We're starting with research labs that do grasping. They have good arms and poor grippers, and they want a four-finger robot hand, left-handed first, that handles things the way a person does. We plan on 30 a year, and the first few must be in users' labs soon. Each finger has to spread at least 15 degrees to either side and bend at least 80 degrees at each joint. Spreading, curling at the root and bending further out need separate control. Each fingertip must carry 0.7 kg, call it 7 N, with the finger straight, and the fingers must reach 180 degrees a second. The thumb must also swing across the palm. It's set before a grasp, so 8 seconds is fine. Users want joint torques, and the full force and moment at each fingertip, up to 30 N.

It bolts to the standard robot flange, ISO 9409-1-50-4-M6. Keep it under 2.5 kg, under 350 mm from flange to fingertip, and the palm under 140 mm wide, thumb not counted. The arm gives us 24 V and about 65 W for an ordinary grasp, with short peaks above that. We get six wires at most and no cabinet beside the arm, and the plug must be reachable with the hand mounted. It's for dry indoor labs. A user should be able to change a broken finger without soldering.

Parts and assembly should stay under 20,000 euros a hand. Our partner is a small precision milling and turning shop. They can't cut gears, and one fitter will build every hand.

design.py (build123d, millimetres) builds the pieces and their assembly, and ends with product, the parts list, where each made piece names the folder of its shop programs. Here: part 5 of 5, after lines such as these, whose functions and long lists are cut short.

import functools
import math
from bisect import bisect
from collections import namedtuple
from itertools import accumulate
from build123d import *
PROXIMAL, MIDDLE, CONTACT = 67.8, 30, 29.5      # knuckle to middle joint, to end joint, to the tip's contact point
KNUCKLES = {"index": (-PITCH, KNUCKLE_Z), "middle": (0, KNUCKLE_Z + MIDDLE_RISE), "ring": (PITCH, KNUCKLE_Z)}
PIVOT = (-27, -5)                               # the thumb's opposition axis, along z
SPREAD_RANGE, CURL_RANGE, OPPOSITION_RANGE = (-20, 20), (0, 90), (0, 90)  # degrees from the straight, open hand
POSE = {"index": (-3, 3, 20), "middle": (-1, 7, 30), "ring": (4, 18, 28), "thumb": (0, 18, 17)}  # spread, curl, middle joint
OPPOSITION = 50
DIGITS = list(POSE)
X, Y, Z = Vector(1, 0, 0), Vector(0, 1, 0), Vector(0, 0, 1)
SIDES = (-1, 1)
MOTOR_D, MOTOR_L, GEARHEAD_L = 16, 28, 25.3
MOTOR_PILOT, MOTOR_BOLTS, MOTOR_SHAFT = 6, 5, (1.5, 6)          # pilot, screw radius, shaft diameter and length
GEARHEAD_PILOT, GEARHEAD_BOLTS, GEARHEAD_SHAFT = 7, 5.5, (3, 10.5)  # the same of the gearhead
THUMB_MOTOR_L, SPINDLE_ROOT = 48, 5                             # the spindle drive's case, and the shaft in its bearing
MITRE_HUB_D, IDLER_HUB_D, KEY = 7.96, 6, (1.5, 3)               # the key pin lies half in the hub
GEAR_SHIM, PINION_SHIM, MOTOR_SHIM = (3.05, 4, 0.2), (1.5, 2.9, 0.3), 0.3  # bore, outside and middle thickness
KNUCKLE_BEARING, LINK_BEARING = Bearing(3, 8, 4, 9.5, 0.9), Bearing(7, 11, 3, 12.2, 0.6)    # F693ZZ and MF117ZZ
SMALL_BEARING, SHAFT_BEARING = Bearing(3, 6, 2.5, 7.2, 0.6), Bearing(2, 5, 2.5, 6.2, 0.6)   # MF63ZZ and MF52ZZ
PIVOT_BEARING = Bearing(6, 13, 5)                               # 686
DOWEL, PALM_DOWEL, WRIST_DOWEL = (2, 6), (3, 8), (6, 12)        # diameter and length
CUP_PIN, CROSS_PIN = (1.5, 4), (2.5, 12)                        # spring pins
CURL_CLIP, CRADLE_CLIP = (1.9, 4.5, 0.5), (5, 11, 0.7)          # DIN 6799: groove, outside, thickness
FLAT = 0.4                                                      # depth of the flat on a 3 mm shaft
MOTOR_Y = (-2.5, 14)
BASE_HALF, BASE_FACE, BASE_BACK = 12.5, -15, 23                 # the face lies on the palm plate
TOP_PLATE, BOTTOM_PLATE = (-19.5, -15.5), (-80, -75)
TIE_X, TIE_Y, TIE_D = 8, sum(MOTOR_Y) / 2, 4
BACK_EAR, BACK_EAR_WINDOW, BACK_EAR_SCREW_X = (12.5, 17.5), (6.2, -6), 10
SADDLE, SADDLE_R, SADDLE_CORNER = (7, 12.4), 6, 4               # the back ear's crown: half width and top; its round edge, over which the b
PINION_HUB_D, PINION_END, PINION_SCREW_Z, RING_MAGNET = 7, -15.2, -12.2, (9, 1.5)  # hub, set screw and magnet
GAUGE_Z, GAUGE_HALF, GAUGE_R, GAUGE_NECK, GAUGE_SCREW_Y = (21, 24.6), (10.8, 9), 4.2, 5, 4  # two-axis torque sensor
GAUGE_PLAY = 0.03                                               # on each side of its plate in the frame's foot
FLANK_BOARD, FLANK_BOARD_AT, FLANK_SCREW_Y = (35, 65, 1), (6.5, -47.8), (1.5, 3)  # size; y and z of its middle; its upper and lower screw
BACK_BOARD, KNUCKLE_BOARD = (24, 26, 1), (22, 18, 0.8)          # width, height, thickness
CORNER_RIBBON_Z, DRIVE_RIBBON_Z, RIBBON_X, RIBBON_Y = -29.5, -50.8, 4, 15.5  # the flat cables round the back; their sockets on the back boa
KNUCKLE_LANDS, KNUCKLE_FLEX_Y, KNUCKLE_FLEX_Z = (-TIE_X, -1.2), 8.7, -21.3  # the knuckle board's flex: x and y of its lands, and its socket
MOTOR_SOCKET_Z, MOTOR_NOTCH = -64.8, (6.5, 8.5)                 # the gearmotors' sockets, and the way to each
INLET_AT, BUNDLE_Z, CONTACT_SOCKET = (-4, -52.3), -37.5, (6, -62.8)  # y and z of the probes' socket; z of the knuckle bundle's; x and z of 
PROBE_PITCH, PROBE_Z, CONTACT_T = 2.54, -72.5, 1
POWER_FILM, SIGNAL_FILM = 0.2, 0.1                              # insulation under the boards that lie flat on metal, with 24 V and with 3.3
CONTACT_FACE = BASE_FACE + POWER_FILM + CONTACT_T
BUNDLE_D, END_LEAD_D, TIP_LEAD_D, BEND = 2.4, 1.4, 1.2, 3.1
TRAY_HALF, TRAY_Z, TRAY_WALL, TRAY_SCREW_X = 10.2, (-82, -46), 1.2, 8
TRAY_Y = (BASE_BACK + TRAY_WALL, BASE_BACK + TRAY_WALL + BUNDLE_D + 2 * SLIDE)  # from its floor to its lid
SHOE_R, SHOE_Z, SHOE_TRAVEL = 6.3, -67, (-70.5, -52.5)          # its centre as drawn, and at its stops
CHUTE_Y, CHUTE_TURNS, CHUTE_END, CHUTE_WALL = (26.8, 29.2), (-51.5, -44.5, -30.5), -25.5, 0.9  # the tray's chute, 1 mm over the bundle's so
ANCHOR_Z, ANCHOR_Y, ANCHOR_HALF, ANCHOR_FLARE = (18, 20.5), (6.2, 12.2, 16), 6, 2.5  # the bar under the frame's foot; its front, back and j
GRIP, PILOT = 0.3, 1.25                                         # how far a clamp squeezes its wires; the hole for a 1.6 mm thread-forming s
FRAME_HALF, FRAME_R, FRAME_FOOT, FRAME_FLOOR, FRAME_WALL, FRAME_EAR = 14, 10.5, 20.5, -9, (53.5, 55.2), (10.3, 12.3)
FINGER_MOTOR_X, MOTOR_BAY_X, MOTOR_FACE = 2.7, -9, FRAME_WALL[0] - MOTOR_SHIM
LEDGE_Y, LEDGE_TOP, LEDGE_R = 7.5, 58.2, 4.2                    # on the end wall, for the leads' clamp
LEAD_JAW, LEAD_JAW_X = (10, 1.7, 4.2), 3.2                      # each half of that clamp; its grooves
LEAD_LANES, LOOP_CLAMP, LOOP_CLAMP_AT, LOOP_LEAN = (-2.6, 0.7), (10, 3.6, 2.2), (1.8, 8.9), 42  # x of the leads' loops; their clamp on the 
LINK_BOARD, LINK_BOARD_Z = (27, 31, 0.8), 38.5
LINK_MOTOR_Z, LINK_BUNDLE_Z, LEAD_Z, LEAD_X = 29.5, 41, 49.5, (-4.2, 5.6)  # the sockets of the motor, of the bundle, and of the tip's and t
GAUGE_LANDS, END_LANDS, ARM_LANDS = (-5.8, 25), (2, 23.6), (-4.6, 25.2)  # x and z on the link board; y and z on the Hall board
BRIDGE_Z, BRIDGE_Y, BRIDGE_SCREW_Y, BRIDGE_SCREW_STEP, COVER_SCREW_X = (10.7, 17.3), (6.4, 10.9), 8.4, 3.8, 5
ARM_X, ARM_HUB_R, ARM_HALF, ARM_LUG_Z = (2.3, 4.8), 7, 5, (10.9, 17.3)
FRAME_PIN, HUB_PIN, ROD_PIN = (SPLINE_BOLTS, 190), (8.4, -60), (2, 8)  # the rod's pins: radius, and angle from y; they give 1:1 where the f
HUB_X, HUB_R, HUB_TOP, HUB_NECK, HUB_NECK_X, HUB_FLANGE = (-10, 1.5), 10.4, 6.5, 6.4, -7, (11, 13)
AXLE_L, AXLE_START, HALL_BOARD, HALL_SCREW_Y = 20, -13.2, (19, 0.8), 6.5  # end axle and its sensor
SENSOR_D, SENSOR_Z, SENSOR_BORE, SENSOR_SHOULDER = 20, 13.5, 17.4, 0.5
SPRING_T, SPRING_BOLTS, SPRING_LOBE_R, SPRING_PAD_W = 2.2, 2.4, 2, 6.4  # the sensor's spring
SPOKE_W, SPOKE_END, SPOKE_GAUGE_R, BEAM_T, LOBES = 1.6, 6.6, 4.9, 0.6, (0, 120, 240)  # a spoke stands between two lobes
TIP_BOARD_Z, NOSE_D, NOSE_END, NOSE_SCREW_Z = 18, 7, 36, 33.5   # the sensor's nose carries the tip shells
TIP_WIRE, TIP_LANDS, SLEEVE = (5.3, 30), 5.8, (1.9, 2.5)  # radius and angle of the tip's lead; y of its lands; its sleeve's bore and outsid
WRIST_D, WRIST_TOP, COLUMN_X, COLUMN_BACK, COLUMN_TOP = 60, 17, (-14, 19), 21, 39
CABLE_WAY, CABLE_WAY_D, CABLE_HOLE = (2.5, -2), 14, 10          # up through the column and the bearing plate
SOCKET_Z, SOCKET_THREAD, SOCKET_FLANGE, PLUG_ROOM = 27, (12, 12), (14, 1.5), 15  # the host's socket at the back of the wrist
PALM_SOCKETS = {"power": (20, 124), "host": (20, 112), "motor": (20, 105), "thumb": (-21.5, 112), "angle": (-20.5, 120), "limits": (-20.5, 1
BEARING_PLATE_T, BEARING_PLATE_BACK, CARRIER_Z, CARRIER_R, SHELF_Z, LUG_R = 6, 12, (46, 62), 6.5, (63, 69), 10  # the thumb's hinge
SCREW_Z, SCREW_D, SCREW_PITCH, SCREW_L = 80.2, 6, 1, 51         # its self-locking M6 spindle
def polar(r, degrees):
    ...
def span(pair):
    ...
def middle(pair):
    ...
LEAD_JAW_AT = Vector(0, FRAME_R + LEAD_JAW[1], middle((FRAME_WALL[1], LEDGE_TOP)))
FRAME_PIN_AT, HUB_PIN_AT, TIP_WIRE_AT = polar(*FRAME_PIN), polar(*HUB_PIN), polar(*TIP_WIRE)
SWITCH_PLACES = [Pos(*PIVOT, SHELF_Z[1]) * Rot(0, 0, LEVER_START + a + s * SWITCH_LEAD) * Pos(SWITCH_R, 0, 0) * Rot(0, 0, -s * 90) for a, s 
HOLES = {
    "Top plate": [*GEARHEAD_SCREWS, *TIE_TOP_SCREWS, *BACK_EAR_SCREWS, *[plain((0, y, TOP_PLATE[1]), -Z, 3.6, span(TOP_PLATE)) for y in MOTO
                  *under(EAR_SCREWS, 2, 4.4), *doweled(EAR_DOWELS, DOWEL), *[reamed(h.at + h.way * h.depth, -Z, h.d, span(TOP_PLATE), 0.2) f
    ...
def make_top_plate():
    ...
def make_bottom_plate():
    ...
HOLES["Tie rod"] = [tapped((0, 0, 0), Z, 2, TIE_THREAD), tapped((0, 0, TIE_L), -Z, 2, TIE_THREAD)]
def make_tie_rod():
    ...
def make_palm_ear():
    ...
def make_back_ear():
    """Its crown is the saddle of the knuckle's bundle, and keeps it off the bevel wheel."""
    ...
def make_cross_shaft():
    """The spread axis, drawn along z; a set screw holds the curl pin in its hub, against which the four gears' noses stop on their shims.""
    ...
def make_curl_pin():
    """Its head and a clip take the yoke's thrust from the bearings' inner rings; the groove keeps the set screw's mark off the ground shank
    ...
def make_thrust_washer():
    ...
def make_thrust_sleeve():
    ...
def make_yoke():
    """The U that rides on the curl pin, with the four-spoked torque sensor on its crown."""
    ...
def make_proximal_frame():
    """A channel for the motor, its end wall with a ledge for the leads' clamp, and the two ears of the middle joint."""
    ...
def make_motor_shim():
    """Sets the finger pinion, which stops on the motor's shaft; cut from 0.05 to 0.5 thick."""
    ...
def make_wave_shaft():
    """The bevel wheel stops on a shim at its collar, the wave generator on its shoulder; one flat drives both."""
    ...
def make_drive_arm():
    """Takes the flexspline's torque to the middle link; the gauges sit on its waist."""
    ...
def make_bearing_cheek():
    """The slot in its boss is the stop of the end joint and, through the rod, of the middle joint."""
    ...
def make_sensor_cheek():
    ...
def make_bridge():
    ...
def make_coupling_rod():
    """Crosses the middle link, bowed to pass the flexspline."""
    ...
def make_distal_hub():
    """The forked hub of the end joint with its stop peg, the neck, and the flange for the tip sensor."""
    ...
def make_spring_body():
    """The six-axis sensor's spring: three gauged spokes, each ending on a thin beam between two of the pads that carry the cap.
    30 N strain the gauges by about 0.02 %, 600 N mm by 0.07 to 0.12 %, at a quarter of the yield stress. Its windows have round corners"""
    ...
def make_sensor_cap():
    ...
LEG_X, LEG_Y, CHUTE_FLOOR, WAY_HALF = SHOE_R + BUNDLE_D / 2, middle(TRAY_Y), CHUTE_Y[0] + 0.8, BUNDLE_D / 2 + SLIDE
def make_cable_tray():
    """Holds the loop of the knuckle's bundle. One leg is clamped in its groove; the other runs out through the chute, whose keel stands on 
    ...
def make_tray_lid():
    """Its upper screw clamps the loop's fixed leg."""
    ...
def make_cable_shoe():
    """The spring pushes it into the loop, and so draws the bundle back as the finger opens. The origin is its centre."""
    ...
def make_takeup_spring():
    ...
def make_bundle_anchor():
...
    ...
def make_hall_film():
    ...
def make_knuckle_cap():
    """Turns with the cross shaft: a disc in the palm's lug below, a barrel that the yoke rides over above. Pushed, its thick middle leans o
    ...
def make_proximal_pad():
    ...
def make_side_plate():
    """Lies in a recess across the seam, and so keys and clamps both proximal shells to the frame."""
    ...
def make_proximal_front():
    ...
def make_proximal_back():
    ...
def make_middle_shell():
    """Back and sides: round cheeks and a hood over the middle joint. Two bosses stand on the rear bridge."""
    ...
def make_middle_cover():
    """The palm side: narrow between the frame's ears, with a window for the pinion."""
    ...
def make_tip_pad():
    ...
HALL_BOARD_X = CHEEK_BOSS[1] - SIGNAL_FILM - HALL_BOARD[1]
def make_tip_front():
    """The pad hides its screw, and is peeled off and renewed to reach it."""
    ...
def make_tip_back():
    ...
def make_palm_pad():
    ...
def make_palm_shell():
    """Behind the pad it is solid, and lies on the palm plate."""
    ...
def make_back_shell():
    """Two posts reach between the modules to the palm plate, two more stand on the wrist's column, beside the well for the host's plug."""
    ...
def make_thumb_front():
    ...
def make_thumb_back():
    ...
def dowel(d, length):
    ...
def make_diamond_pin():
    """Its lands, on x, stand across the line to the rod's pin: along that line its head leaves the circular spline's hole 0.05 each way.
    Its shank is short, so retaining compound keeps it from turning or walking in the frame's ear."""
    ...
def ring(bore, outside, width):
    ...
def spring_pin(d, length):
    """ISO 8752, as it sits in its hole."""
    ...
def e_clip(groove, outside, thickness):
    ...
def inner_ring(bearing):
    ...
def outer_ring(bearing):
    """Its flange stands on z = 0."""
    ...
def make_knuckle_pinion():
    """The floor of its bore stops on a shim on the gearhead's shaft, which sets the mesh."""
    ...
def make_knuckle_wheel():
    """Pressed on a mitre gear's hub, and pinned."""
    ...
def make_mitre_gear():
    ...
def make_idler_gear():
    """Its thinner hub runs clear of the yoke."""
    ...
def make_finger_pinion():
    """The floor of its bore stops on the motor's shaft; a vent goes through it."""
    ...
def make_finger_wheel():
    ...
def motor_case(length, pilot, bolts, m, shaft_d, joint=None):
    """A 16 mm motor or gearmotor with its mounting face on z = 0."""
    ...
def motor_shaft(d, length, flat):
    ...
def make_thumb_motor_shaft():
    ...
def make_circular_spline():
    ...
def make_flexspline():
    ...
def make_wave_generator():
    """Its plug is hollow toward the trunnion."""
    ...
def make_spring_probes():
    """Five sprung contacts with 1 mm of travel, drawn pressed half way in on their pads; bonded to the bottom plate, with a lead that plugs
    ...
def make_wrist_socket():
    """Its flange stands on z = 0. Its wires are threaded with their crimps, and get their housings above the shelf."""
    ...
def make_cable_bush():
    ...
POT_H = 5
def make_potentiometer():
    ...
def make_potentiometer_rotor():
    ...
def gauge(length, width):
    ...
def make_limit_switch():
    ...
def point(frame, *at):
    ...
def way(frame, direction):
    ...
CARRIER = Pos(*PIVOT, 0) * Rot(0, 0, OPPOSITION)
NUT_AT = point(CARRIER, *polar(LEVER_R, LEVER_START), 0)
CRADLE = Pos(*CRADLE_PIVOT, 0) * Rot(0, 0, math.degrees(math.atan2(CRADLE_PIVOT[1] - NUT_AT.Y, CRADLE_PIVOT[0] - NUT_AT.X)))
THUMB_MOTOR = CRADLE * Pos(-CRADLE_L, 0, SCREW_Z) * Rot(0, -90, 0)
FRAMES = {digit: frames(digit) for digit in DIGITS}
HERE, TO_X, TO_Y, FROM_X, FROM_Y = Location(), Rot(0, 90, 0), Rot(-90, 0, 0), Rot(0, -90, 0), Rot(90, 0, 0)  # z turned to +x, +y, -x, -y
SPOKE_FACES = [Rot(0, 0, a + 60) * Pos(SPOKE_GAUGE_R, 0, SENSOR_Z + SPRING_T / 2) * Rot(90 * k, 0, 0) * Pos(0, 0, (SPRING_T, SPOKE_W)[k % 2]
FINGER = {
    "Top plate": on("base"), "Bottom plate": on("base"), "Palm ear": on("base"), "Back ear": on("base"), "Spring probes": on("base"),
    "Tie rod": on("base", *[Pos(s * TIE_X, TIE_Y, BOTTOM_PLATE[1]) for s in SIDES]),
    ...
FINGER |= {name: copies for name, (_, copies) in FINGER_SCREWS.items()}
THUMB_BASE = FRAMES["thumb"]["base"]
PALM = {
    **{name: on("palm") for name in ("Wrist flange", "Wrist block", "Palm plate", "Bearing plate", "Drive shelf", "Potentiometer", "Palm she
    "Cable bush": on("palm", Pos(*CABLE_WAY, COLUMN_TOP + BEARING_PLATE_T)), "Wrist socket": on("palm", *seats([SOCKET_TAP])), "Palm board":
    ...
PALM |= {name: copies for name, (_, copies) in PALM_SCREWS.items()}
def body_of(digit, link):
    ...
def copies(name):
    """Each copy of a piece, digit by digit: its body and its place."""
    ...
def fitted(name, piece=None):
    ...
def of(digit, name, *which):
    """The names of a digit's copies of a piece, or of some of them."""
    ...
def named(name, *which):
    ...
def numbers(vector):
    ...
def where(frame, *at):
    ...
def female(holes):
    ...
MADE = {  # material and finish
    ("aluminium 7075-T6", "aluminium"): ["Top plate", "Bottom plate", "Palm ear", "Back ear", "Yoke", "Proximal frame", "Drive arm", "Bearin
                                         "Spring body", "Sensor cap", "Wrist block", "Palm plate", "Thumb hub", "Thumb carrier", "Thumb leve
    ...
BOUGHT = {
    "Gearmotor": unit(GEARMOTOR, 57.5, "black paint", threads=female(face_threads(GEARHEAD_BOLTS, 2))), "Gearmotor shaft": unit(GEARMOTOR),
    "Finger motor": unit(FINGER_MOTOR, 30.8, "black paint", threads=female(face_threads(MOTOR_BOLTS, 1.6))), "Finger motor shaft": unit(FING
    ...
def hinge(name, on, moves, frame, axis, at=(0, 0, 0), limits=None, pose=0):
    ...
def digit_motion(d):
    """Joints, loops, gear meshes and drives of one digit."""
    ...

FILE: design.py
def digit_joins(d):
    pairs = lambda a, b, how: [[p, q, how] for p, q in zip(a, b)]
    c = lambda name, *which: of(d, name, *which)
    return [*pairs(c("Knuckle bearing") + c("Link bearing"), c("Palm ear") + c("Back ear") + c("Yoke") * 2 + c("Proximal frame") * 2, "press"),
            *pairs(c("Shaft bearing") + c("Joint bearing"), c("Bearing cheek") + c("Sensor cheek") + c("Bearing cheek") + c("Drive arm"), "press"),
            *pairs(c("Knuckle bearing ring") + c("Link bearing ring"), c("Cross shaft") * 2 + c("Curl pin") * 2 + c("Bearing cheek") + c("Sensor cheek"), "press"),
            *pairs(c("Shaft bearing ring") + c("Joint bearing ring"), c("Wave shaft") * 2 + c("End axle") * 2, "press"),
            *pairs(c("Dowel") + c("Rod pin", 0), c("Top plate") * 4 + c("Drive arm") * 2 + c("Sensor cap") * 2 + c("Proximal frame"), "press"),
            *pairs(c("Flexspline pin") + c("Cable sleeve"), c("Flexspline") * 3 + c("Distal hub"), "press"),
            *pairs(c("End axle") + c("Rod pin", 1) + c("Diamond pin") + c("Knuckle pinion"), c("Distal hub") * 2 + c("Proximal frame") + c("Gearmotor shaft"), "glue"),
            *pairs(c("Key pin") + c("Mitre gear", 2) + c("Ring magnet"), c("Mitre gear") + c("Yoke") + c("Knuckle pinion"), "glue"),
            *pairs(c("Finger pinion") + c("Finger wheel") + c("Wave generator") + c("Axle magnet"), c("Finger motor shaft") + c("Wave shaft") * 2 + c("End axle"), "glue"),
            *pairs(c("Strain gauge") + c("Spoke gauge"), c("Yoke") * 4 + c("Drive arm") * 2 + c("Spring body") * len(SPOKE_FACES), "glue"),
            *pairs(c("Knuckle cap") + c("Spring probes") + c("Tip board") + c("Proximal pad") + c("Tip pad"),
                   c("Cross shaft") + c("Bottom plate") + c("Spring body") + c("Proximal front") + c("Tip front"), "glue")]


def put(names, frame=HERE, direction=None, travel=40):
    return {"put": names, **({"from": numbers(way(frame, direction)), "travel": travel} if direction else {})}


def aside(name, steps, frame=HERE, direction=None, travel=40):
    """A group that is built beside the work, and the step that brings it in."""
    return [{"group": name, "steps": steps}, put([f"@{name}"], frame, direction, travel)]


def drive_in(names, travel=14):
    """Screws and pins go in along their own axes."""
    place = lambda name: copies(name.rpartition("-")[0])[int(name.rpartition("-")[2]) - 1][1]
    ways = {}
    for name in names:
        ways.setdefault(tuple(round(v, 3) + 0.0 for v in way(place(name), Z)), []).append(name)
    return [put(group, place(group[0]), Z, travel) for group in ways.values()]


def module_steps(d):
    """One module, built on the bench."""
    f = FRAMES[d]
    base, cross, proximal, link, distal = (f[k] for k in ("base", "cross", "proximal", "middle", "distal"))
    c = lambda name, *which: of(d, name, *which)
    bearing = lambda kind, k: c(f"{kind} bearing", k) + c(f"{kind} bearing ring", k)
    side_gear = lambda names, s: {"put": names, "path": [numbers(way(proximal, X * -s * 2.8)), numbers(way(proximal, -Z * 20))]}
    gear_pair = lambda k, s: aside(f"{d} gear pair {k + 1}", [put(c("Mitre gear", k)), put(c("Knuckle wheel", k), cross, Y * s, 10), put(c("Key pin", k), cross, Y * s, 6)], cross, Y * s, 20)
    shim = lambda k, direction: put(c("Gear shim", k), cross, direction, 15)
    cheek_set = lambda k, s, name, more: aside(f"{d} {name.lower()}", [put(c(name)), put(bearing("Shaft", k), link, X * -s, 8), *more], link, X * s, 12)
    differential = [
        put(c("Yoke")), *drive_in(c("Strain gauge", 0, 1, 2, 3), 3), side_gear(c("Mitre gear", 2), 1), put(c("Key pin", 2), proximal, X, 12), side_gear(c("Idler gear"), -1),
        put(c("Thrust washer", 1), cross, -X, 8), shim(6, -X), put(bearing("Knuckle", 2), cross, -X, 8),
        put(c("Gear shim", 2, 3), cross, -Z, 10), put(c("Cross shaft"), cross, Y),
        *aside(f"{d} curl pin", [put(c("Curl pin")), put(bearing("Knuckle", 3), cross, -X, 35)], cross, X), put(c("Curl clip"), cross, Z, 4), *drive_in(c("Curl set screw")),
        shim(0, -Y), *gear_pair(0, -1), put(c("Thrust washer", 0), cross, -Y, 10), shim(4, -Y), shim(1, Y), *gear_pair(1, 1), put(c("Thrust sleeve"), cross, Y, 10), shim(5, Y)]
    arm = [put(c("Drive arm")), put(c("Flexspline"), link, -X, 10), *drive_in(c("Flexspline pin")), *drive_in(c("Flexspline screw") + c("Strain gauge", 4, 5)),
           put(bearing("Joint", 1), link, -X, 8), put(c("Dowel", 4, 5), link, X, 10)]
    reducer = [put(c("Wave shaft")), put(c("Gear shim", 7), link, -X, 25), put(c("Finger wheel"), link, -X, 25), *aside(f"{d} arm", arm, link, -X, 25), put(c("Wave generator"), link, -X, 12), put(c("Circular spline"), link, -X, 12)]
    spring = [put(c("Spring body")), put(c("Spoke gauge", 6, 7, 8), distal, -Z, 3), put(c("Spoke gauge", *range(6), 9, 10, 11), distal, Z, 6)]
    finger = [
        put(c("Proximal frame")), put(c("Motor shim"), proximal, -Z), put(c("Finger motor") + c("Finger motor shaft"), proximal, -Z), *drive_in(c("Motor screw")), put(c("Finger pinion"), proximal, Z, 30),
        *aside(f"{d} reducer", reducer, proximal, Z, 30), put(c("Diamond pin"), proximal, -X, 10),
        *aside(f"{d} hub", [put(c("Distal hub")), put(c("Coupling rod"), distal, -Z, 20), put(c("Rod pin", 1), distal, -X, 12)], link, Z, 45),
        put(c("Rod pin", 0), proximal, -X, 12), *drive_in(c("Spline screw")), put(bearing("Link", 0), proximal, -X, 8), put(bearing("Link", 1), proximal, X, 8),
        put(c("End axle"), link, -X, 25), put(c("Axle magnet"), link, X, 12), *cheek_set(0, -1, "Bearing cheek", [put(bearing("Joint", 0), link, X, 8)]),
        put(c("Bridge", 0), link, -Y, 15), *aside(f"{d} rear bridge", [put(c("Bridge", 1)), put(c("Loop clamp"), link, Z, 8), *drive_in(c("Loop screw"))], link, Y, 15),
        *cheek_set(1, 1, "Sensor cheek", [put(c("Hall film"), link, -X, 8), put(c("Hall board"), link, -X, 8), *drive_in(c("Hall board screw"))]), *drive_in(c("Cheek screw")),
        put(c("Cable sleeve"), distal, Z, 6), *aside(f"{d} spring", spring, distal, Z, 15), *drive_in(c("Sensor screw")),
        put(c("Tip board"), distal, Z, 8), *aside(f"{d} cap", [put(c("Sensor cap")), *drive_in(c("Dowel", 6, 7))], distal, Z, 15), *drive_in(c("Cap screw")),
        put(c("Link board"), proximal, Y, 12), *drive_in(c("Board screw", 6, 7)), *[put(c("Lead clamp", k), proximal, Y, 10) for k in (0, 1)], *drive_in(c("Ledge screw")),
        put(c("Bundle anchor"), proximal, -Z, 10), *drive_in(c("Anchor screw"))]
    return [
        put(c("Top plate")), *drive_in(c("Dowel", 0, 1)), *[put(c("Gearmotor", k) + c("Gearmotor shaft", k), base, -Z, 20) for k in (0, 1)], *drive_in(c("Gearhead screw")),
        put(c("Knuckle film"), base, Z, 15), put(c("Knuckle board"), base, Z, 15), put(c("Tie rod"), base, -Z, 60), *drive_in(c("Tie rod top screw")),
        *[step for k in (0, 1) for step in (put(c("Ring magnet", k), base, Z, 15), put(c("Pinion shim", k), base, Z, 15), put(c("Knuckle pinion", k), base, Z, 15), *drive_in(c("Pinion set screw", k)))],
        *aside(f"{d} differential", differential, base, Z, 25),
        *aside(f"{d} palm ear", [put(c("Palm ear")), put(bearing("Knuckle", 0), base, Y, 8)], base, -Y, 12), *drive_in(c("Palm ear screw")),
        *aside(f"{d} back ear", [put(c("Back ear")), put(bearing("Knuckle", 1), base, -Y, 8)], base, Y, 15), *drive_in(c("Dowel", 2, 3)), *drive_in(c("Back ear screw")),
        put(c("Bottom plate"), base, -Z, 12), *drive_in(c("Tie rod bottom screw")), put(c("Spring probes"), base, -Y, 10),
        put(c("Motor board"), base, -X, 10), put(c("Controller board"), base, X, 10), put(c("Back board"), base, Y, 10), *drive_in(c("Board screw", *range(6))),
        {"put": c("Knuckle cap"), "path": [numbers(way(cross, -Y * 1.6)), numbers(way(proximal, -Y * 20))]}, *aside(f"{d} finger", finger, proximal, Z, 15), *drive_in(c("Frame screw")),
        put(c("Bundle clamp"), proximal, Y, 10), *drive_in(c("Jaw screw")),
        *[put(c(name), base, Y, 12) for name in ("Cable tray", "Cable shoe", "Takeup spring", "Tray lid")], *drive_in(c("Tray screw") + c("Lid screw")),
        put(c("Tip back"), distal, Y, 30), {"put": c("Tip front"), "path": [numbers(way(distal, -Y * 4)), numbers(way(link, -Y * 30))]},
        *drive_in(c("Tip screw"), 25), put(c("Tip pad"), distal, Z - Y, 20),
        put(c("Middle shell"), link, Y, 35), *drive_in(c("Hood screw")), put(c("Middle cover"), link, -Y, 8), *drive_in(c("Cover screw"), 6),
        put(c("Proximal back"), proximal, Y, 30), put(c("Proximal front"), proximal, -Y, 30), put(c("Proximal pad"), proximal, -Y, 12),
        put(c("Side plate", 0), proximal, -X, 8), put(c("Side plate", 1), proximal, X, 8), *drive_in(c("Side plate screw"))]


def hand_steps():
    n = named
    bearing = lambda k: n("Pivot bearing", k) + n("Pivot bearing ring", k)
    actuator = [put(n("Motor cradle")), put(n("Thumb motor") + n("Thumb motor shaft"), HERE, Z, 20), *drive_in(n("Cradle screw")),
                *aside("thumb lever", [put(n("Thumb lever")), put(n("Thumb nut"), HERE, -Z, 20)], CRADLE, -X, 45)]
    shelf = [put(n("Drive shelf")), put(bearing(1), HERE, -Z, 10), *drive_in(n("Palm dowel", 2, 3)), put(n("Limit switch"), HERE, Z, 10), *drive_in(n("Switch screw")),
             put(n("Cradle pin"), HERE, Z, 10), *drive_in(n("Cradle pin screw"))]
    thumb = [put(n("Thumb carrier")), put(n("Contact film"), THUMB_BASE, Y, 8), put(n("Contact board"), THUMB_BASE, Y, 8), *drive_in(n("Contact board screw")), *aside("thumb module", module_steps("thumb"), THUMB_BASE, Y, 30), *drive_in(of("thumb", "Module screw"))]
    return [
        put(n("Wrist flange")), put(n("Wrist dowel") + n("Palm dowel", 6), HERE, Z, 20), put(n("Wrist block"), HERE, Z, 15), *drive_in(n("Lock screw") + n("Safety screw"), 25), put(n("Wrist socket"), HERE, Y, 20), *drive_in(n("Palm dowel", 0, 1, 4, 5)),
        *aside("bearing plate", [put(n("Bearing plate")), put(bearing(0), HERE, Z, 10), put(n("Pivot shaft"), HERE, Z, 20), put(n("Cable bush"), HERE, Z, 10),
                                 put(n("Potentiometer") + n("Potentiometer rotor"), HERE, -Z, 10), *drive_in(n("Potentiometer screw"))], HERE, Z, 15),
        *drive_in(n("Column screw")), put(n("Thumb hub"), HERE, Z, 45), *aside("drive shelf", shelf, HERE, Z, 30),
        put(n("Palm plate"), HERE, -Y, 20), *drive_in(n("Plate screw") + n("Shelf screw"), 20),
        *aside("thumb drive", actuator, HERE, Z, 25), *drive_in(n("Cross pin")), put(n("Cradle clip"), HERE, X, 10), put(n("Palm film"), HERE, Y, 15), put(n("Palm board"), HERE, Y, 15), *drive_in(n("Palm board screw")),
        *[step for d in KNUCKLES for step in (*aside(f"{d} module", module_steps(d), HERE, Y, 100), *drive_in(of(d, "Module screw")))],
        put(n("Back shell"), HERE, Y, 60), *drive_in(n("Back shell screw"), 35), put(n("Palm shell"), HERE, -Y, 60), *drive_in(n("Palm shell screw") + n("Shell tie screw"), 18), put(n("Palm pad"), HERE, -Y, 15),
        *aside("thumb", thumb, CARRIER, -X, 50), *drive_in(n("Carrier screw")),
        put(n("Thumb back"), THUMB_BASE, X, 40), *drive_in(n("Thumb cover screw"), 25), put(n("Thumb front"), THUMB_BASE, -X, 40), *drive_in(n("Thumb tie screw"), 35)]


def cable(d, finish, *corners):
    """Runs from corner to corner, each a body and a point, and rounds them with a radius of BEND diameters, and 1 at the least."""
    (bodies, points), radius = zip(*corners), max(BEND * d, 1)
    ways = [(b - a).normalized() for a, b in zip(points, points[1:])]
    stops = [(bodies[0], points[0], ways[0])]
    for body, at, into, out in zip(bodies[1:], points[1:], ways, ways[1:]):
        turn = math.radians(into.get_angle(out)) / 2
        crown = [(body, at + (out - into).normalized() * radius * (1 / math.cos(turn) - 1), (into + out).normalized())] * (turn > math.pi / 8)
        stops += [(body, at - into * radius * math.tan(turn), into), *crown, (body, at + out * radius * math.tan(turn), out)]
    stops += [(bodies[-1], points[-1], ways[-1])]
    return {"d": d, "finish": finish, "through": [[body, where(HERE, at), numbers(to)] for body, at, to in stops]}


def through(body, frame, *points):
    return [(body, point(frame, *at)) for at in points]


FLEX, RIBBON, CORD = "#c07a20 plastic", "grey plastic", "black rubber"
FLAT_MOUTH, LOCK_MOUTH, CRIMP_MOUTH = (4.45, 0.7), (3.4, 1.1), (1.35, 0.9)  # of a socket for flat cable, a Pico-Lock and a SUR: from its place, and over its board


def over_saddle(start, end):
    """The corner at which the taut bundle turns round the back ear's saddle, between two points of the base unit."""
    y, z, r = BACK_EAR[1] - SADDLE_R, SADDLE[1] - SADDLE_R, BEND * BUNDLE_D
    touches = [math.atan2(p.Z - z, p.Y - y) + side * math.acos(r / math.hypot(p.Y - y, p.Z - z)) for p, side in ((start, 1), (end, -1))]
    corner = Vector(0, y, z) + Vector(0, *polar(r / math.cos(span(touches) / 2), math.degrees(middle(touches))))
    return corner + X * end.X * (corner - start).length / ((corner - start).length + (end - corner).length)


def knuckle_bundle(d):
    """From the back board through the tray's clamp, round the shoe, up the chute, over the saddle, and through the anchor's clamp to the link board."""
    f, (rise, turn, fall), high, face = FRAMES[d], CHUTE_TURNS, CHUTE_FLOOR + WAY_HALF, ANCHOR_Y[2]
    base, shoe, proximal = (functools.partial(through, body_of(d, name), f[name]) for name in ("base", "shoe", "proximal"))
    socket, plug, held = BASE_BACK + BACK_BOARD[2] + 1.3, FRAME_R + LINK_BOARD[2] + 1.3, TRAY_Y[1] - (BUNDLE_D - GRIP) / 2
    leaves, mouth, first = Vector(0, high, fall), Vector(0, face, ANCHOR_Z[0] - ANCHOR_FLARE / 2), BUNDLE_Z - CRIMP_MOUTH[0]
    return cable(BUNDLE_D, CORD, *base((2 - LEG_X, socket, first), (2 - LEG_X, socket, first - 1.6), (-LEG_X, held, TRAY_Z[1] + 0.5)), *shoe(*[(s * LEG_X, LEG_Y, SHOE_Z - LEG_X) for s in SIDES]),
                 *base((LEG_X, LEG_Y, rise), (LEG_X, high, turn), leaves, over_saddle(leaves, point(f["base"].inverse() * f["proximal"], mouth))),
                 *proximal(mouth, (0, face, FRAME_FOOT + 2), (0, 14.8, 33), (0, plug, 37.5), (0, plug, LINK_BUNDLE_Z - CRIMP_MOUTH[0])))


def digit_cables(d):
    """Flat cables lie only where nothing moves. Over the joints run fine, high-flex wires in a braid, clamped on both sides of their loops, so that no plug or land is pulled.
    The knuckle draws 30 mm of the 36 that its sprung loop can give; the middle joint 12 of the 22 in its leads' loops, which their own stiffness pushes back."""
    base, proximal, link, distal = (functools.partial(through, body_of(d, name), FRAMES[d][name]) for name in ("base", "proximal", "middle", "distal"))
    rear, flank, back, link_top = TOP_PLATE[0] - GEARHEAD_L - MOTOR_L, BASE_HALF + FLANK_BOARD[2], BASE_BACK + BACK_BOARD[2], FRAME_R + LINK_BOARD[2]
    flat, link_foot, (inlet_y, inlet_z) = flank + FLAT_MOUTH[1], LINK_BOARD_Z - LINK_BOARD[1] / 2, INLET_AT
    corner = lambda s, z: [(s * flat, RIBBON_Y + FLAT_MOUTH[0], z), (s * flat, back + FLAT_MOUTH[1], z)]
    round_foot = lambda x, z, y, end: [(x, FRAME_R - 0.8, z), (x, FRAME_R - 0.8, link_foot - 0.9), (x, link_top + 0.7, link_foot - 0.9), (x, y, end)]
    under_tray = lambda s: [(s * (TRAY_HALF + 1.3), y, DRIVE_RIBBON_Z) for y in (back + FLAT_MOUTH[1], BASE_BACK - 0.5)]
    slant, lean = math.tan(math.radians(LOOP_LEAN)), math.cos(math.radians(LOOP_LEAN))

    def over_joint(side, end):
        """From its plug through the lead clamp, over the joint, round its loop, and through the loop clamp as far as y = end."""
        x, groove, lies = LEAD_LANES[side > 0], LOOP_CLAMP_AT[0] + side * span(LEAD_LANES) / 2 / lean, BRIDGE_Z[1] + LOOP_GRIP / 2
        return [*proximal(*[(side * LEAD_JAW_X, LEAD_JAW_AT.Y, z) for z in (LEAD_Z + CRIMP_MOUTH[0], LEDGE_TOP + 1.8)], (x, 8.6, PROXIMAL - 2.5)),
                *link((x, 8.4, 2.5), (x, 8.4, 7.8), (x, -5.4, 7.8), (x, -5.4, 16.6), (x, 0.5, 16.6), (x, LOOP_CLAMP_AT[1] + (x - groove) / slant, lies), (groove + (end - LOOP_CLAMP_AT[1]) * slant, end, lies))]

    return [
        *[cable(0.3, RIBBON, *base((-4, y, rear), (-4, y, rear - 1.2), (-flat, y, rear - 1.2), (-flat, y, MOTOR_SOCKET_Z - FLAT_MOUTH[0]))) for y in MOTOR_Y],
        cable(0.3, RIBBON, *base(*corner(-1, DRIVE_RIBBON_Z), *under_tray(-1), *under_tray(1)[::-1], *corner(1, DRIVE_RIBBON_Z)[::-1])),
        *[cable(0.3, RIBBON, *base(*corner(s, CORNER_RIBBON_Z), (s * (RIBBON_X + FLAT_MOUTH[0]), back + FLAT_MOUTH[1], CORNER_RIBBON_Z))) for s in SIDES],
        cable(1.8, CORD, *base((-2.5 * PROBE_PITCH, -12.2, PROBE_Z), *[(-flank - LOCK_MOUTH[1], y, z) for y, z in ((-12.2, PROBE_Z), (-12.2, -62.6), (inlet_y, -60.2), (inlet_y, inlet_z - LOCK_MOUTH[0]))])),
        cable(0.2, FLEX, *base((*KNUCKLE_LANDS, TOP_PLATE[1] + SIGNAL_FILM + KNUCKLE_BOARD[2]), *[(x, y, -12.6) for x, y in (KNUCKLE_LANDS, (-TIE_X, TIE_Y), (5, TIE_Y), (9, KNUCKLE_FLEX_Y), (flat, KNUCKLE_FLEX_Y))],
                               (flat, KNUCKLE_FLEX_Y, KNUCKLE_FLEX_Z + FLAT_MOUTH[0]))),
        knuckle_bundle(d),
        cable(0.3, RIBBON, *proximal((FINGER_MOTOR_X, MOTOR_D / 2, 26.6), *round_foot(FINGER_MOTOR_X, 26.6, link_top + FLAT_MOUTH[1], LINK_MOTOR_Z - FLAT_MOUTH[0]))),
        cable(0.3, CORD, *proximal((GAUGE_LANDS[0], 0, GAUGE_Z[1] + 0.25), *round_foot(GAUGE_LANDS[0], GAUGE_Z[1] + 0.25, link_top + 0.15, GAUGE_LANDS[1]))),
        cable(END_LEAD_D, CORD, *over_joint(1, 11.9), *link((10, 9.6, 24.8), (HALL_BOARD_X - 1.1, *END_LANDS))),
        cable(0.3, CORD, *link(*[(middle(ARM_X), -ARM_HALF - 0.25, z) for z in (ARM_LUG_Z[0] - 2, 22)], (HALL_BOARD_X - 0.15, *ARM_LANDS))),
        cable(TIP_LEAD_D, CORD, *over_joint(-1, 12.2), *link((6, 10.8, 22.5)), *distal((6.6, TIP_WIRE_AT[1] + 0.8, 0), (6.4, TIP_WIRE_AT[1], 5), (*TIP_WIRE_AT, 9), (*TIP_WIRE_AT, 24),
                                                                                     (-2, TIP_LANDS + 1, 24), (-1.8, TIP_LANDS + 0.6, TIP_BOARD_Z + HALL_BOARD[1] + 0.2))),
        cable(0.3, CORD, *distal((-SPOKE_GAUGE_R, 0, SENSOR_Z + SPRING_T + 0.25), *[(*polar(-TIP_WIRE[0], TIP_WIRE[1]), z) for z in (SENSOR_Z + SPRING_T + 0.25, 20.6)],
                                 *[(-2, -TIP_LANDS, z) for z in (20.6, TIP_BOARD_Z + HALL_BOARD[1])]))]


def hand_cables():
    """The thumb's lead hangs in a bow beside the hinge: 55 mm where the open hand needs 48."""
    palm, carrier, thumb, cradle = (functools.partial(through, *place) for place in (("palm", HERE), ("carrier", CARRIER), ("carrier", THUMB_BASE), ("cradle", CRADLE)))
    face, (way_x, way_y), (contact_x, contact_z) = CONTACT_FACE, CABLE_WAY, CONTACT_SOCKET
    from_behind = lambda name, y, high, x=0: [(PALM_SOCKETS[name][0] + x, at, PALM_SOCKETS[name][1]) for at in (y, face + high)]
    from_wrist = lambda x, top: [(way_x + x, COLUMN_BACK - SOCKET_THREAD[1] - 2, SOCKET_Z), (way_x + x, way_y, SOCKET_Z), (way_x + x, way_y, top)]
    return [
        cable(2.8, CORD, *palm(*from_wrist(0.95, 51), (22, -3.5, 60), (22, -3.5, 94), (20.5, 13, 106), *from_behind("power", 13, 10, -0.7))),
        cable(1.8, CORD, *palm(*from_wrist(-1.45, 55), (17.8, -3, 66), (17.8, -3, 100), *from_behind("host", -2.5, 4.3))),
        cable(1.2, CORD, *cradle((-8, -2, SCREW_Z - MOTOR_D / 2), (-8, -8, 71.4)), *palm((42, -8, 71.4), (20, -7, 82), (20, -5.5, 94), *from_behind("motor", -5.5, 4.4))),
        cable(1.8, CORD, *thumb((contact_x + LOCK_MOUTH[0], face + LOCK_MOUTH[1], contact_z), (17, face + LOCK_MOUTH[1], contact_z), (17.5, -14, -79)), *carrier((-20, 15, 72)),
              *palm((-43, -5, 82), (-34, -14, 82), (-21.5, -12.5, 88), (-21.5, -10.8, 100), *[(PALM_SOCKETS["thumb"][0], face + LOCK_MOUTH[1], PALM_SOCKETS["thumb"][1] - LOCK_MOUTH[0] - z) for z in (3, 0)])),
        cable(1, CORD, *palm(*[(PIVOT[0] + 6, y, COLUMN_TOP - POT_H / 2) for y in (PIVOT[1] + 7, 12)], (-20, 14, 50), (0, 0, 58), (0, -3, 74), (-19, -7, 90), (-20.5, -6, 110), *from_behind("angle", -6, 4.4))),
        *[cable(0.8, CORD, *through("palm", place, (-2, 0, 2)), *palm(*via, (x, -4, 100), *from_behind("limits", -4, 4.4, x + 20.5)))
          for place, via, x in zip(SWITCH_PLACES, ([(-17, -10, 71), (-17.5, -9, 88)], [(-37, -13.5, 71), (-19.5, -13.5, 71), (-19, -9, 90)]), (-19, -22))]]


if __name__ == "__main__":
    assembly = Compound(children=[
        *fitted("Wrist flange", make_wrist_flange()),  # Wrist flange
        *fitted("Wrist block", make_wrist_block()),  # Wrist block
        *fitted("Palm plate", make_palm_plate()),  # Palm plate
        *fitted("Bearing plate", make_bearing_plate()),  # Bearing plate
        *fitted("Drive shelf", make_drive_shelf()),  # Drive shelf
        *fitted("Potentiometer", make_potentiometer()),  # Potentiometer
        *fitted("Palm shell", make_palm_shell()),  # Palm shell
        *fitted("Back shell", make_back_shell()),  # Back shell
        *fitted("Palm pad", make_palm_pad()),  # Palm pad
        *fitted("Cable bush", make_cable_bush()),  # Cable bush
        *fitted("Wrist socket", make_wrist_socket()),  # Wrist socket
        *fitted("Palm board", make_palm_board()),  # Palm board
        *fitted("Palm film", make_palm_film()),  # Palm film
        *fitted("Limit switch", make_limit_switch()),  # Limit switch
        *fitted("Pivot bearing", outer_ring(PIVOT_BEARING)),  # Pivot bearing
        *fitted("Pivot bearing ring", inner_ring(PIVOT_BEARING)),  # Pivot bearing ring
        *fitted("Cradle pin", make_cradle_pin()),  # Cradle pin
        *fitted("Thumb hub", make_thumb_hub()),  # Thumb hub
        *fitted("Thumb carrier", make_thumb_carrier()),  # Thumb carrier
        *fitted("Thumb lever", make_thumb_lever()),  # Thumb lever
        *fitted("Pivot shaft", make_pivot_shaft()),  # Pivot shaft
        *fitted("Potentiometer rotor", make_potentiometer_rotor()),  # Potentiometer rotor
        *fitted("Cross pin", spring_pin(*CROSS_PIN)),  # Cross pin
        *fitted("Wrist dowel", dowel(*WRIST_DOWEL)),  # Wrist dowel
        *fitted("Palm dowel", dowel(*PALM_DOWEL)),  # Palm dowel
        *fitted("Cradle clip", e_clip(*CRADLE_CLIP)),  # Cradle clip
        *fitted("Contact board", make_contact_board()),  # Contact board
        *fitted("Contact film", make_contact_film()),  # Contact film
        *fitted("Thumb front", make_thumb_front()),  # Thumb front
        *fitted("Thumb back", make_thumb_back()),  # Thumb back
        *fitted("Motor cradle", make_motor_cradle()),  # Motor cradle
        *fitted("Thumb motor", motor_case(THUMB_MOTOR_L, GEARHEAD_PILOT, GEARHEAD_BOLTS, 2, SPINDLE_ROOT, THUMB_MOTOR_L / 2)),  # Thumb motor
        *fitted("Thumb motor shaft", make_thumb_motor_shaft()),  # Thumb motor shaft
        *fitted("Thumb nut", make_thumb_nut()),  # Thumb nut
        *fitted("Lock screw"),  # Lock screw
        *fitted("Safety screw"),  # Safety screw
        *fitted("Cradle pin screw"),  # Cradle pin screw
        *fitted("Plate screw"),  # Plate screw
        *fitted("Shelf screw"),  # Shelf screw
        *fitted("Column screw"),  # Column screw
        *fitted("Palm board screw"),  # Palm board screw
        *fitted("Potentiometer screw"),  # Potentiometer screw
        *fitted("Switch screw"),  # Switch screw
        *fitted("Palm shell screw"),  # Palm shell screw
        *fitted("Shell tie screw"),  # Shell tie screw
        *fitted("Back shell screw"),  # Back shell screw
        *fitted("Carrier screw"),  # Carrier screw
        *fitted("Thumb cover screw"),  # Thumb cover screw
        *fitted("Thumb tie screw"),  # Thumb tie screw
        *fitted("Cradle screw"),  # Cradle screw
        *fitted("Contact board screw"),  # Contact board screw
        *fitted("Top plate", make_top_plate()),  # Top plate
        *fitted("Bottom plate", make_bottom_plate()),  # Bottom plate
        *fitted("Palm ear", make_palm_ear()),  # Palm ear
        *fitted("Back ear", make_back_ear()),  # Back ear
        *fitted("Spring probes", make_spring_probes()),  # Spring probes
        *fitted("Tie rod", make_tie_rod()),  # Tie rod
        *fitted("Gearmotor", motor_case(GEARHEAD_L + MOTOR_L, GEARHEAD_PILOT, GEARHEAD_BOLTS, 2, GEARHEAD_SHAFT[0], GEARHEAD_L)),  # Gearmotor
        *fitted("Gearmotor shaft", motor_shaft(*GEARHEAD_SHAFT, FLAT)),  # Gearmotor shaft
        *fitted("Knuckle pinion", make_knuckle_pinion()),  # Knuckle pinion

        *fitted("Ring magnet", ring(PINION_HUB_D + 0.04, *RING_MAGNET)),  # Ring magnet
        *fitted("Pinion set screw"),  # Pinion set screw
        *fitted("Pinion shim", ring(*PINION_SHIM)),  # Pinion shim
        *fitted("Knuckle wheel", make_knuckle_wheel()),  # Knuckle wheel
        *fitted("Mitre gear", make_mitre_gear()),  # Mitre gear
        *fitted("Idler gear", make_idler_gear()),  # Idler gear
        *fitted("Key pin", dowel(*KEY)),  # Key pin
        *fitted("Cross shaft", make_cross_shaft()),  # Cross shaft
        *fitted("Curl pin", make_curl_pin()),  # Curl pin
        *fitted("Curl clip", e_clip(*CURL_CLIP)),  # Curl clip
        *fitted("Curl set screw"),  # Curl set screw
        *fitted("Gear shim", ring(*GEAR_SHIM)),  # Gear shim
        *fitted("Knuckle cap", make_knuckle_cap()),  # Knuckle cap
        *fitted("Thrust washer", make_thrust_washer()),  # Thrust washer
        *fitted("Thrust sleeve", make_thrust_sleeve()),  # Thrust sleeve
        *fitted("Knuckle bearing", outer_ring(KNUCKLE_BEARING)),  # Knuckle bearing
        *fitted("Knuckle bearing ring", inner_ring(KNUCKLE_BEARING)),  # Knuckle bearing ring
        *fitted("Link bearing", outer_ring(LINK_BEARING)),  # Link bearing
        *fitted("Link bearing ring", inner_ring(LINK_BEARING)),  # Link bearing ring
        *fitted("Joint bearing", outer_ring(SMALL_BEARING)),  # Joint bearing
        *fitted("Joint bearing ring", inner_ring(SMALL_BEARING)),  # Joint bearing ring
        *fitted("Yoke", make_yoke()),  # Yoke
        *fitted("Proximal frame", make_proximal_frame()),  # Proximal frame
        *fitted("Dowel", dowel(*DOWEL)),  # Dowel
        *fitted("Diamond pin", make_diamond_pin()),  # Diamond pin
        *fitted("Finger motor", motor_case(MOTOR_L, MOTOR_PILOT, MOTOR_BOLTS, 1.6, MOTOR_SHAFT[0])),  # Finger motor
        *fitted("Finger motor shaft", motor_shaft(*MOTOR_SHAFT, FLAT / 2)),  # Finger motor shaft
        *fitted("Finger pinion", make_finger_pinion()),  # Finger pinion
        *fitted("Motor shim", make_motor_shim()),  # Motor shim
        *fitted("Wave shaft", make_wave_shaft()),  # Wave shaft
        *fitted("Finger wheel", make_finger_wheel()),  # Finger wheel
        *fitted("Wave generator", make_wave_generator()),  # Wave generator
        *fitted("Shaft bearing", outer_ring(SHAFT_BEARING)),  # Shaft bearing
        *fitted("Shaft bearing ring", inner_ring(SHAFT_BEARING)),  # Shaft bearing ring
        *fitted("Circular spline", make_circular_spline()),  # Circular spline
        *fitted("Flexspline", make_flexspline()),  # Flexspline
        *fitted("Flexspline pin", spring_pin(*CUP_PIN)),  # Flexspline pin
        *fitted("Drive arm", make_drive_arm()),  # Drive arm
        *fitted("Bearing cheek", make_bearing_cheek()),  # Bearing cheek
        *fitted("Sensor cheek", make_sensor_cheek()),  # Sensor cheek
        *fitted("Bridge", make_bridge()),  # Bridge
        *fitted("Coupling rod", make_coupling_rod()),  # Coupling rod
        *fitted("Rod pin", dowel(*ROD_PIN)),  # Rod pin
        *fitted("Distal hub", make_distal_hub()),  # Distal hub
        *fitted("End axle", dowel(SMALL_BEARING.bore, AXLE_L)),  # End axle
        *fitted("Axle magnet", dowel(3, 2)),  # Axle magnet
        *fitted("Strain gauge", gauge(3, 1.6)),  # Strain gauge
        *fitted("Spoke gauge", gauge(2, 1.2)),  # Spoke gauge
        *fitted("Cable sleeve", ring(SLEEVE[0], SLEEVE[1] + 0.04, span(HUB_FLANGE))),  # Cable sleeve
        *fitted("Spring body", make_spring_body()),  # Spring body
        *fitted("Sensor cap", make_sensor_cap()),  # Sensor cap
        *fitted("Motor board", make_motor_board()),  # Motor board
        *fitted("Controller board", make_controller_board()),  # Controller board
        *fitted("Back board", make_back_board()),  # Back board
        *fitted("Knuckle board", make_knuckle_board()),  # Knuckle board
        *fitted("Link board", make_link_board()),  # Link board
        *fitted("Hall board", make_hall_board()),  # Hall board
        *fitted("Tip board", make_tip_board()),  # Tip board
        *fitted("Knuckle film", make_knuckle_film()),  # Knuckle film
        *fitted("Hall film", make_hall_film()),  # Hall film
        *fitted("Cable tray", make_cable_tray()),  # Cable tray
        *fitted("Tray lid", make_tray_lid()),  # Tray lid
        *fitted("Cable shoe", make_cable_shoe()),  # Cable shoe
        *fitted("Takeup spring", make_takeup_spring()),  # Takeup spring
        *fitted("Bundle anchor", make_bundle_anchor()),  # Bundle anchor
        *fitted("Bundle clamp", make_bundle_clamp()),  # Bundle clamp
        *fitted("Lead clamp", make_lead_clamp()),  # Lead clamp
        *fitted("Loop clamp", make_loop_clamp()),  # Loop clamp
        *fitted("Proximal front", make_proximal_front()),  # Proximal front
        *fitted("Proximal back", make_proximal_back()),  # Proximal back
        *fitted("Proximal pad", make_proximal_pad()),  # Proximal pad
        *fitted("Side plate", make_side_plate()),  # Side plate
        *fitted("Middle shell", make_middle_shell()),  # Middle shell
        *fitted("Middle cover", make_middle_cover()),  # Middle cover
        *fitted("Tip front", make_tip_front()),  # Tip front
        *fitted("Tip back", make_tip_back()),  # Tip back
        *fitted("Tip pad", make_tip_pad()),  # Tip pad
        *fitted("Gearhead screw"),  # Gearhead screw
        *fitted("Tie rod top screw"),  # Tie rod top screw
        *fitted("Tie rod bottom screw"),  # Tie rod bottom screw
        *fitted("Palm ear screw"),  # Palm ear screw
        *fitted("Back ear screw"),  # Back ear screw
        *fitted("Module screw"),  # Module screw
        *fitted("Board screw"),  # Board screw
        *fitted("Hall board screw"),  # Hall board screw
        *fitted("Frame screw"),  # Frame screw
        *fitted("Motor screw"),  # Motor screw
        *fitted("Spline screw"),  # Spline screw
        *fitted("Side plate screw"),  # Side plate screw
        *fitted("Flexspline screw"),  # Flexspline screw
        *fitted("Cheek screw"),  # Cheek screw
        *fitted("Cover screw"),  # Cover screw
        *fitted("Hood screw"),  # Hood screw
        *fitted("Sensor screw"),  # Sensor screw
        *fitted("Cap screw"),  # Cap screw
        *fitted("Tip screw"),  # Tip screw
        *fitted("Tray screw"),  # Tray screw
        *fitted("Lid screw"),  # Lid screw
        *fitted("Jaw screw"),  # Jaw screw
        *fitted("Anchor screw"),  # Anchor screw
        *fitted("Ledge screw"),  # Ledge screw
        *fitted("Loop screw"),  # Loop screw
    ])

    motion = {key: [item for d in DIGITS for item in digit_motion(d)[key]] for key in ("joints", "loops", "couples", "springs", "drives")}
    bodies = {"palm": []}
    for name in [*PALM, *FINGER]:
        for copy, (body, _) in zip(named(name), copies(name)):
            bodies.setdefault(body, []).append(copy)
    grasp = lambda spread, curl, bend, thumb: {"opposition": thumb[0] - OPPOSITION} | {
        f"{d} {joint}": value - pose for d, side in zip(DIGITS, (-1, 0, 1, 1))
        for joint, value, pose in zip(("spread", "curl", "bend"), (side * spread, *(thumb[1:] if d == "thumb" else (curl, bend))), POSE[d])}

    product = {
        "name": "Four-finger dexterous robot hand",
        "yearly": 30,
        "pieces": {**{name: {"folder": name.lower().replace(" ", "_"), "material": material, "finish": finish,
                             **({"threads": threads} if (threads := female(HOLES.get(name, []))) else {})}
                      for (material, finish), names in MADE.items() for name in names}, **BOUGHT},
        "bodies": bodies,
        # Glue is retaining compound on shafts and pins (on the end axle a wicking grade, put on afterwards; on a bevel pinion only once its shim has been tried dry), and adhesive under pads, gauges and magnets.
        # The bevel teeth, the mitre gears' bores and thrust faces, the rod's eyes, the thumb's spindle, nut and cradle pin are filled with MoS2 grease.
        "joins": [*[join for d in DIGITS for join in digit_joins(d)],
                  *[[a, f"{b}-1", "press"] for a, b in zip(named("Pivot bearing") + named("Pivot bearing ring") + named("Cross pin"), ("Bearing plate", "Drive shelf", *["Pivot shaft"] * 4))],
                  *[[a, f"{b}-1", "press"] for a, b in zip(named("Palm dowel"), ("Wrist block", "Wrist block", "Drive shelf", "Drive shelf", "Wrist block", "Wrist block", "Wrist flange"))],
                  ["Wrist dowel-1", "Wrist flange-1", "press"], ["Cable bush-1", "Bearing plate-1", "press"], ["Palm pad-1", "Palm shell-1", "glue"]],
        "joints": [hinge("opposition", "palm", "carrier", CARRIER, Z, (0, 0, middle(CARRIER_Z)), OPPOSITION_RANGE, OPPOSITION),
                   hinge("cradle", "palm", "cradle", CRADLE, Z, (0, 0, SCREW_Z)), hinge("screw", "cradle", "screw", THUMB_MOTOR, Z),
                   {"name": "nut", "type": "slide", "on": "cradle", "moves": "nut", "at": where(Pos(NUT_AT), 0, 0, SCREW_Z), "axis": numbers(way(THUMB_MOTOR, Z))}, *motion["joints"]],
        "loops": [{"between": ["nut", "carrier"], "at": where(Pos(NUT_AT), 0, 0, SCREW_Z), "axis": [0, 0, 1]}, *motion["loops"]],
        "couples": [{"follows": "screw", "drive": "nut", "ratio": -360 / SCREW_PITCH, "between": ["Thumb motor shaft-1", "Thumb nut-1"]}, *motion["couples"]],
        "springs": motion["springs"],
        # Thumb: the spindle pushes with 90 N (180 at peak) and runs at 6.3 mm/s, on a lever of 17.5 to 25 mm. Sensors and controller end its travel, without hard stops
        "drives": [{"joint": "opposition", "by": ["Thumb motor-1", "Thumb motor shaft-1"], "rated": 1.5, "peak": 3, "speed": 14}, *motion["drives"]],
        "tools": [{"on": of(d, "Tip pad")[0], "at": where(FRAMES[d]["distal"], 0, 0, CONTACT), "payload_kg": 0.7} for d in DIGITS],
        # Supply: 24 V from the host: 0.75 A at rest, 2.7 A grasping, 4.55 A with every motor at its rating and 7.15 A at its limit, for a second or so.
        #   It comes through the wrist socket (9 A), a Micro-Fit plug (8.5 A) and the palm board's 7 A fuse. The host's relay cuts it; there is no brake.
        #   Palm board: 24 V to each module (1.7 A at most) through a 2 A fuse of its own and 3 A probes; 3.3 V, 0.2 A from its converter for FPGA, link, potentiometer and both limit sensors;
        #     H-bridge for the thumb motor (0.2 A, chopped at 0.4 A).
        #   Motor board: 24 V from the probes by a Pico-Lock plug (3 A); three three-phase bridges, each with its own enable and a shunt that the controller reads, and at which it chops at 0.5 A:
        #     two gearmotors by their flat cables, the finger motor by back board, knuckle bundle (two wires a phase) and link board.
        #   Controller board: 24 V, 0.03 A by the drive ribbon; 3.3 V, 0.1 A from its converter for FPGA, converters, Hall sensors and gauges; it reads the knuckle board by flex, and works both angles out from its four field values.
        #   Link board: 3.3 V by the knuckle bundle; it reads the yoke's gauges, the Hall board (end joint, drive arm's gauges) and the tip board by round leads.
        "cables": [*hand_cables(), *[item for d in DIGITS for item in digit_cables(d)]],
        "order": hand_steps(),
        "show": [{"move": grasp(18, 0, 0, (20, 0, 0)), "seconds": 2.2}, {"move": grasp(0, 60, 60, (20, 20, 45)), "seconds": 1},
                 {"move": grasp(8, 2, 5, (42, 0, 5)), "seconds": 1.6}, {"move": grasp(0, 25, 25, (85, 15, 20)), "seconds": 3.1}],
        # The two ears of a knuckle are lined up on a mandrel through both seats, and their dowel holes are then reamed on into the top plate.
        # So are the bearing plate and the drive shelf; the palm plate and the bearing plate guide the reamer into the shelf and the wrist block.
        # Each middle link is screwed together empty, with mandrels through the seats of both its joints; the drive arm is then drilled, tapped and reamed through the sensor cheek.
        # These pieces are numbered, and stay a set
        "tolerances": {"together": [["Top plate", "Back ear"], ["Top plate", "Palm ear"], ["Drive arm", "Sensor cheek"],
                                    ["Palm plate", "Drive shelf"], ["Palm plate", "Wrist block"], ["Bearing plate", "Wrist block"]],
                       **{name: {"features": [{"at": [s * half_width, 0, middle(GAUGE_Z)], "place": place} for s in SIDES]}
                          for name, half_width, place in (("Proximal frame", GAUGE_HALF[0], 0.02), ("Yoke", GAUGE_HALF[0] - GAUGE_PLAY, 0.01))}},
        "stands": False, "mounted": ["Wrist flange-1"],
        "spec": {"grams": 2200, "volts": 24, "watts": 65, "mates": [["Wrist flange-1", "PCD 50"]]},
    }
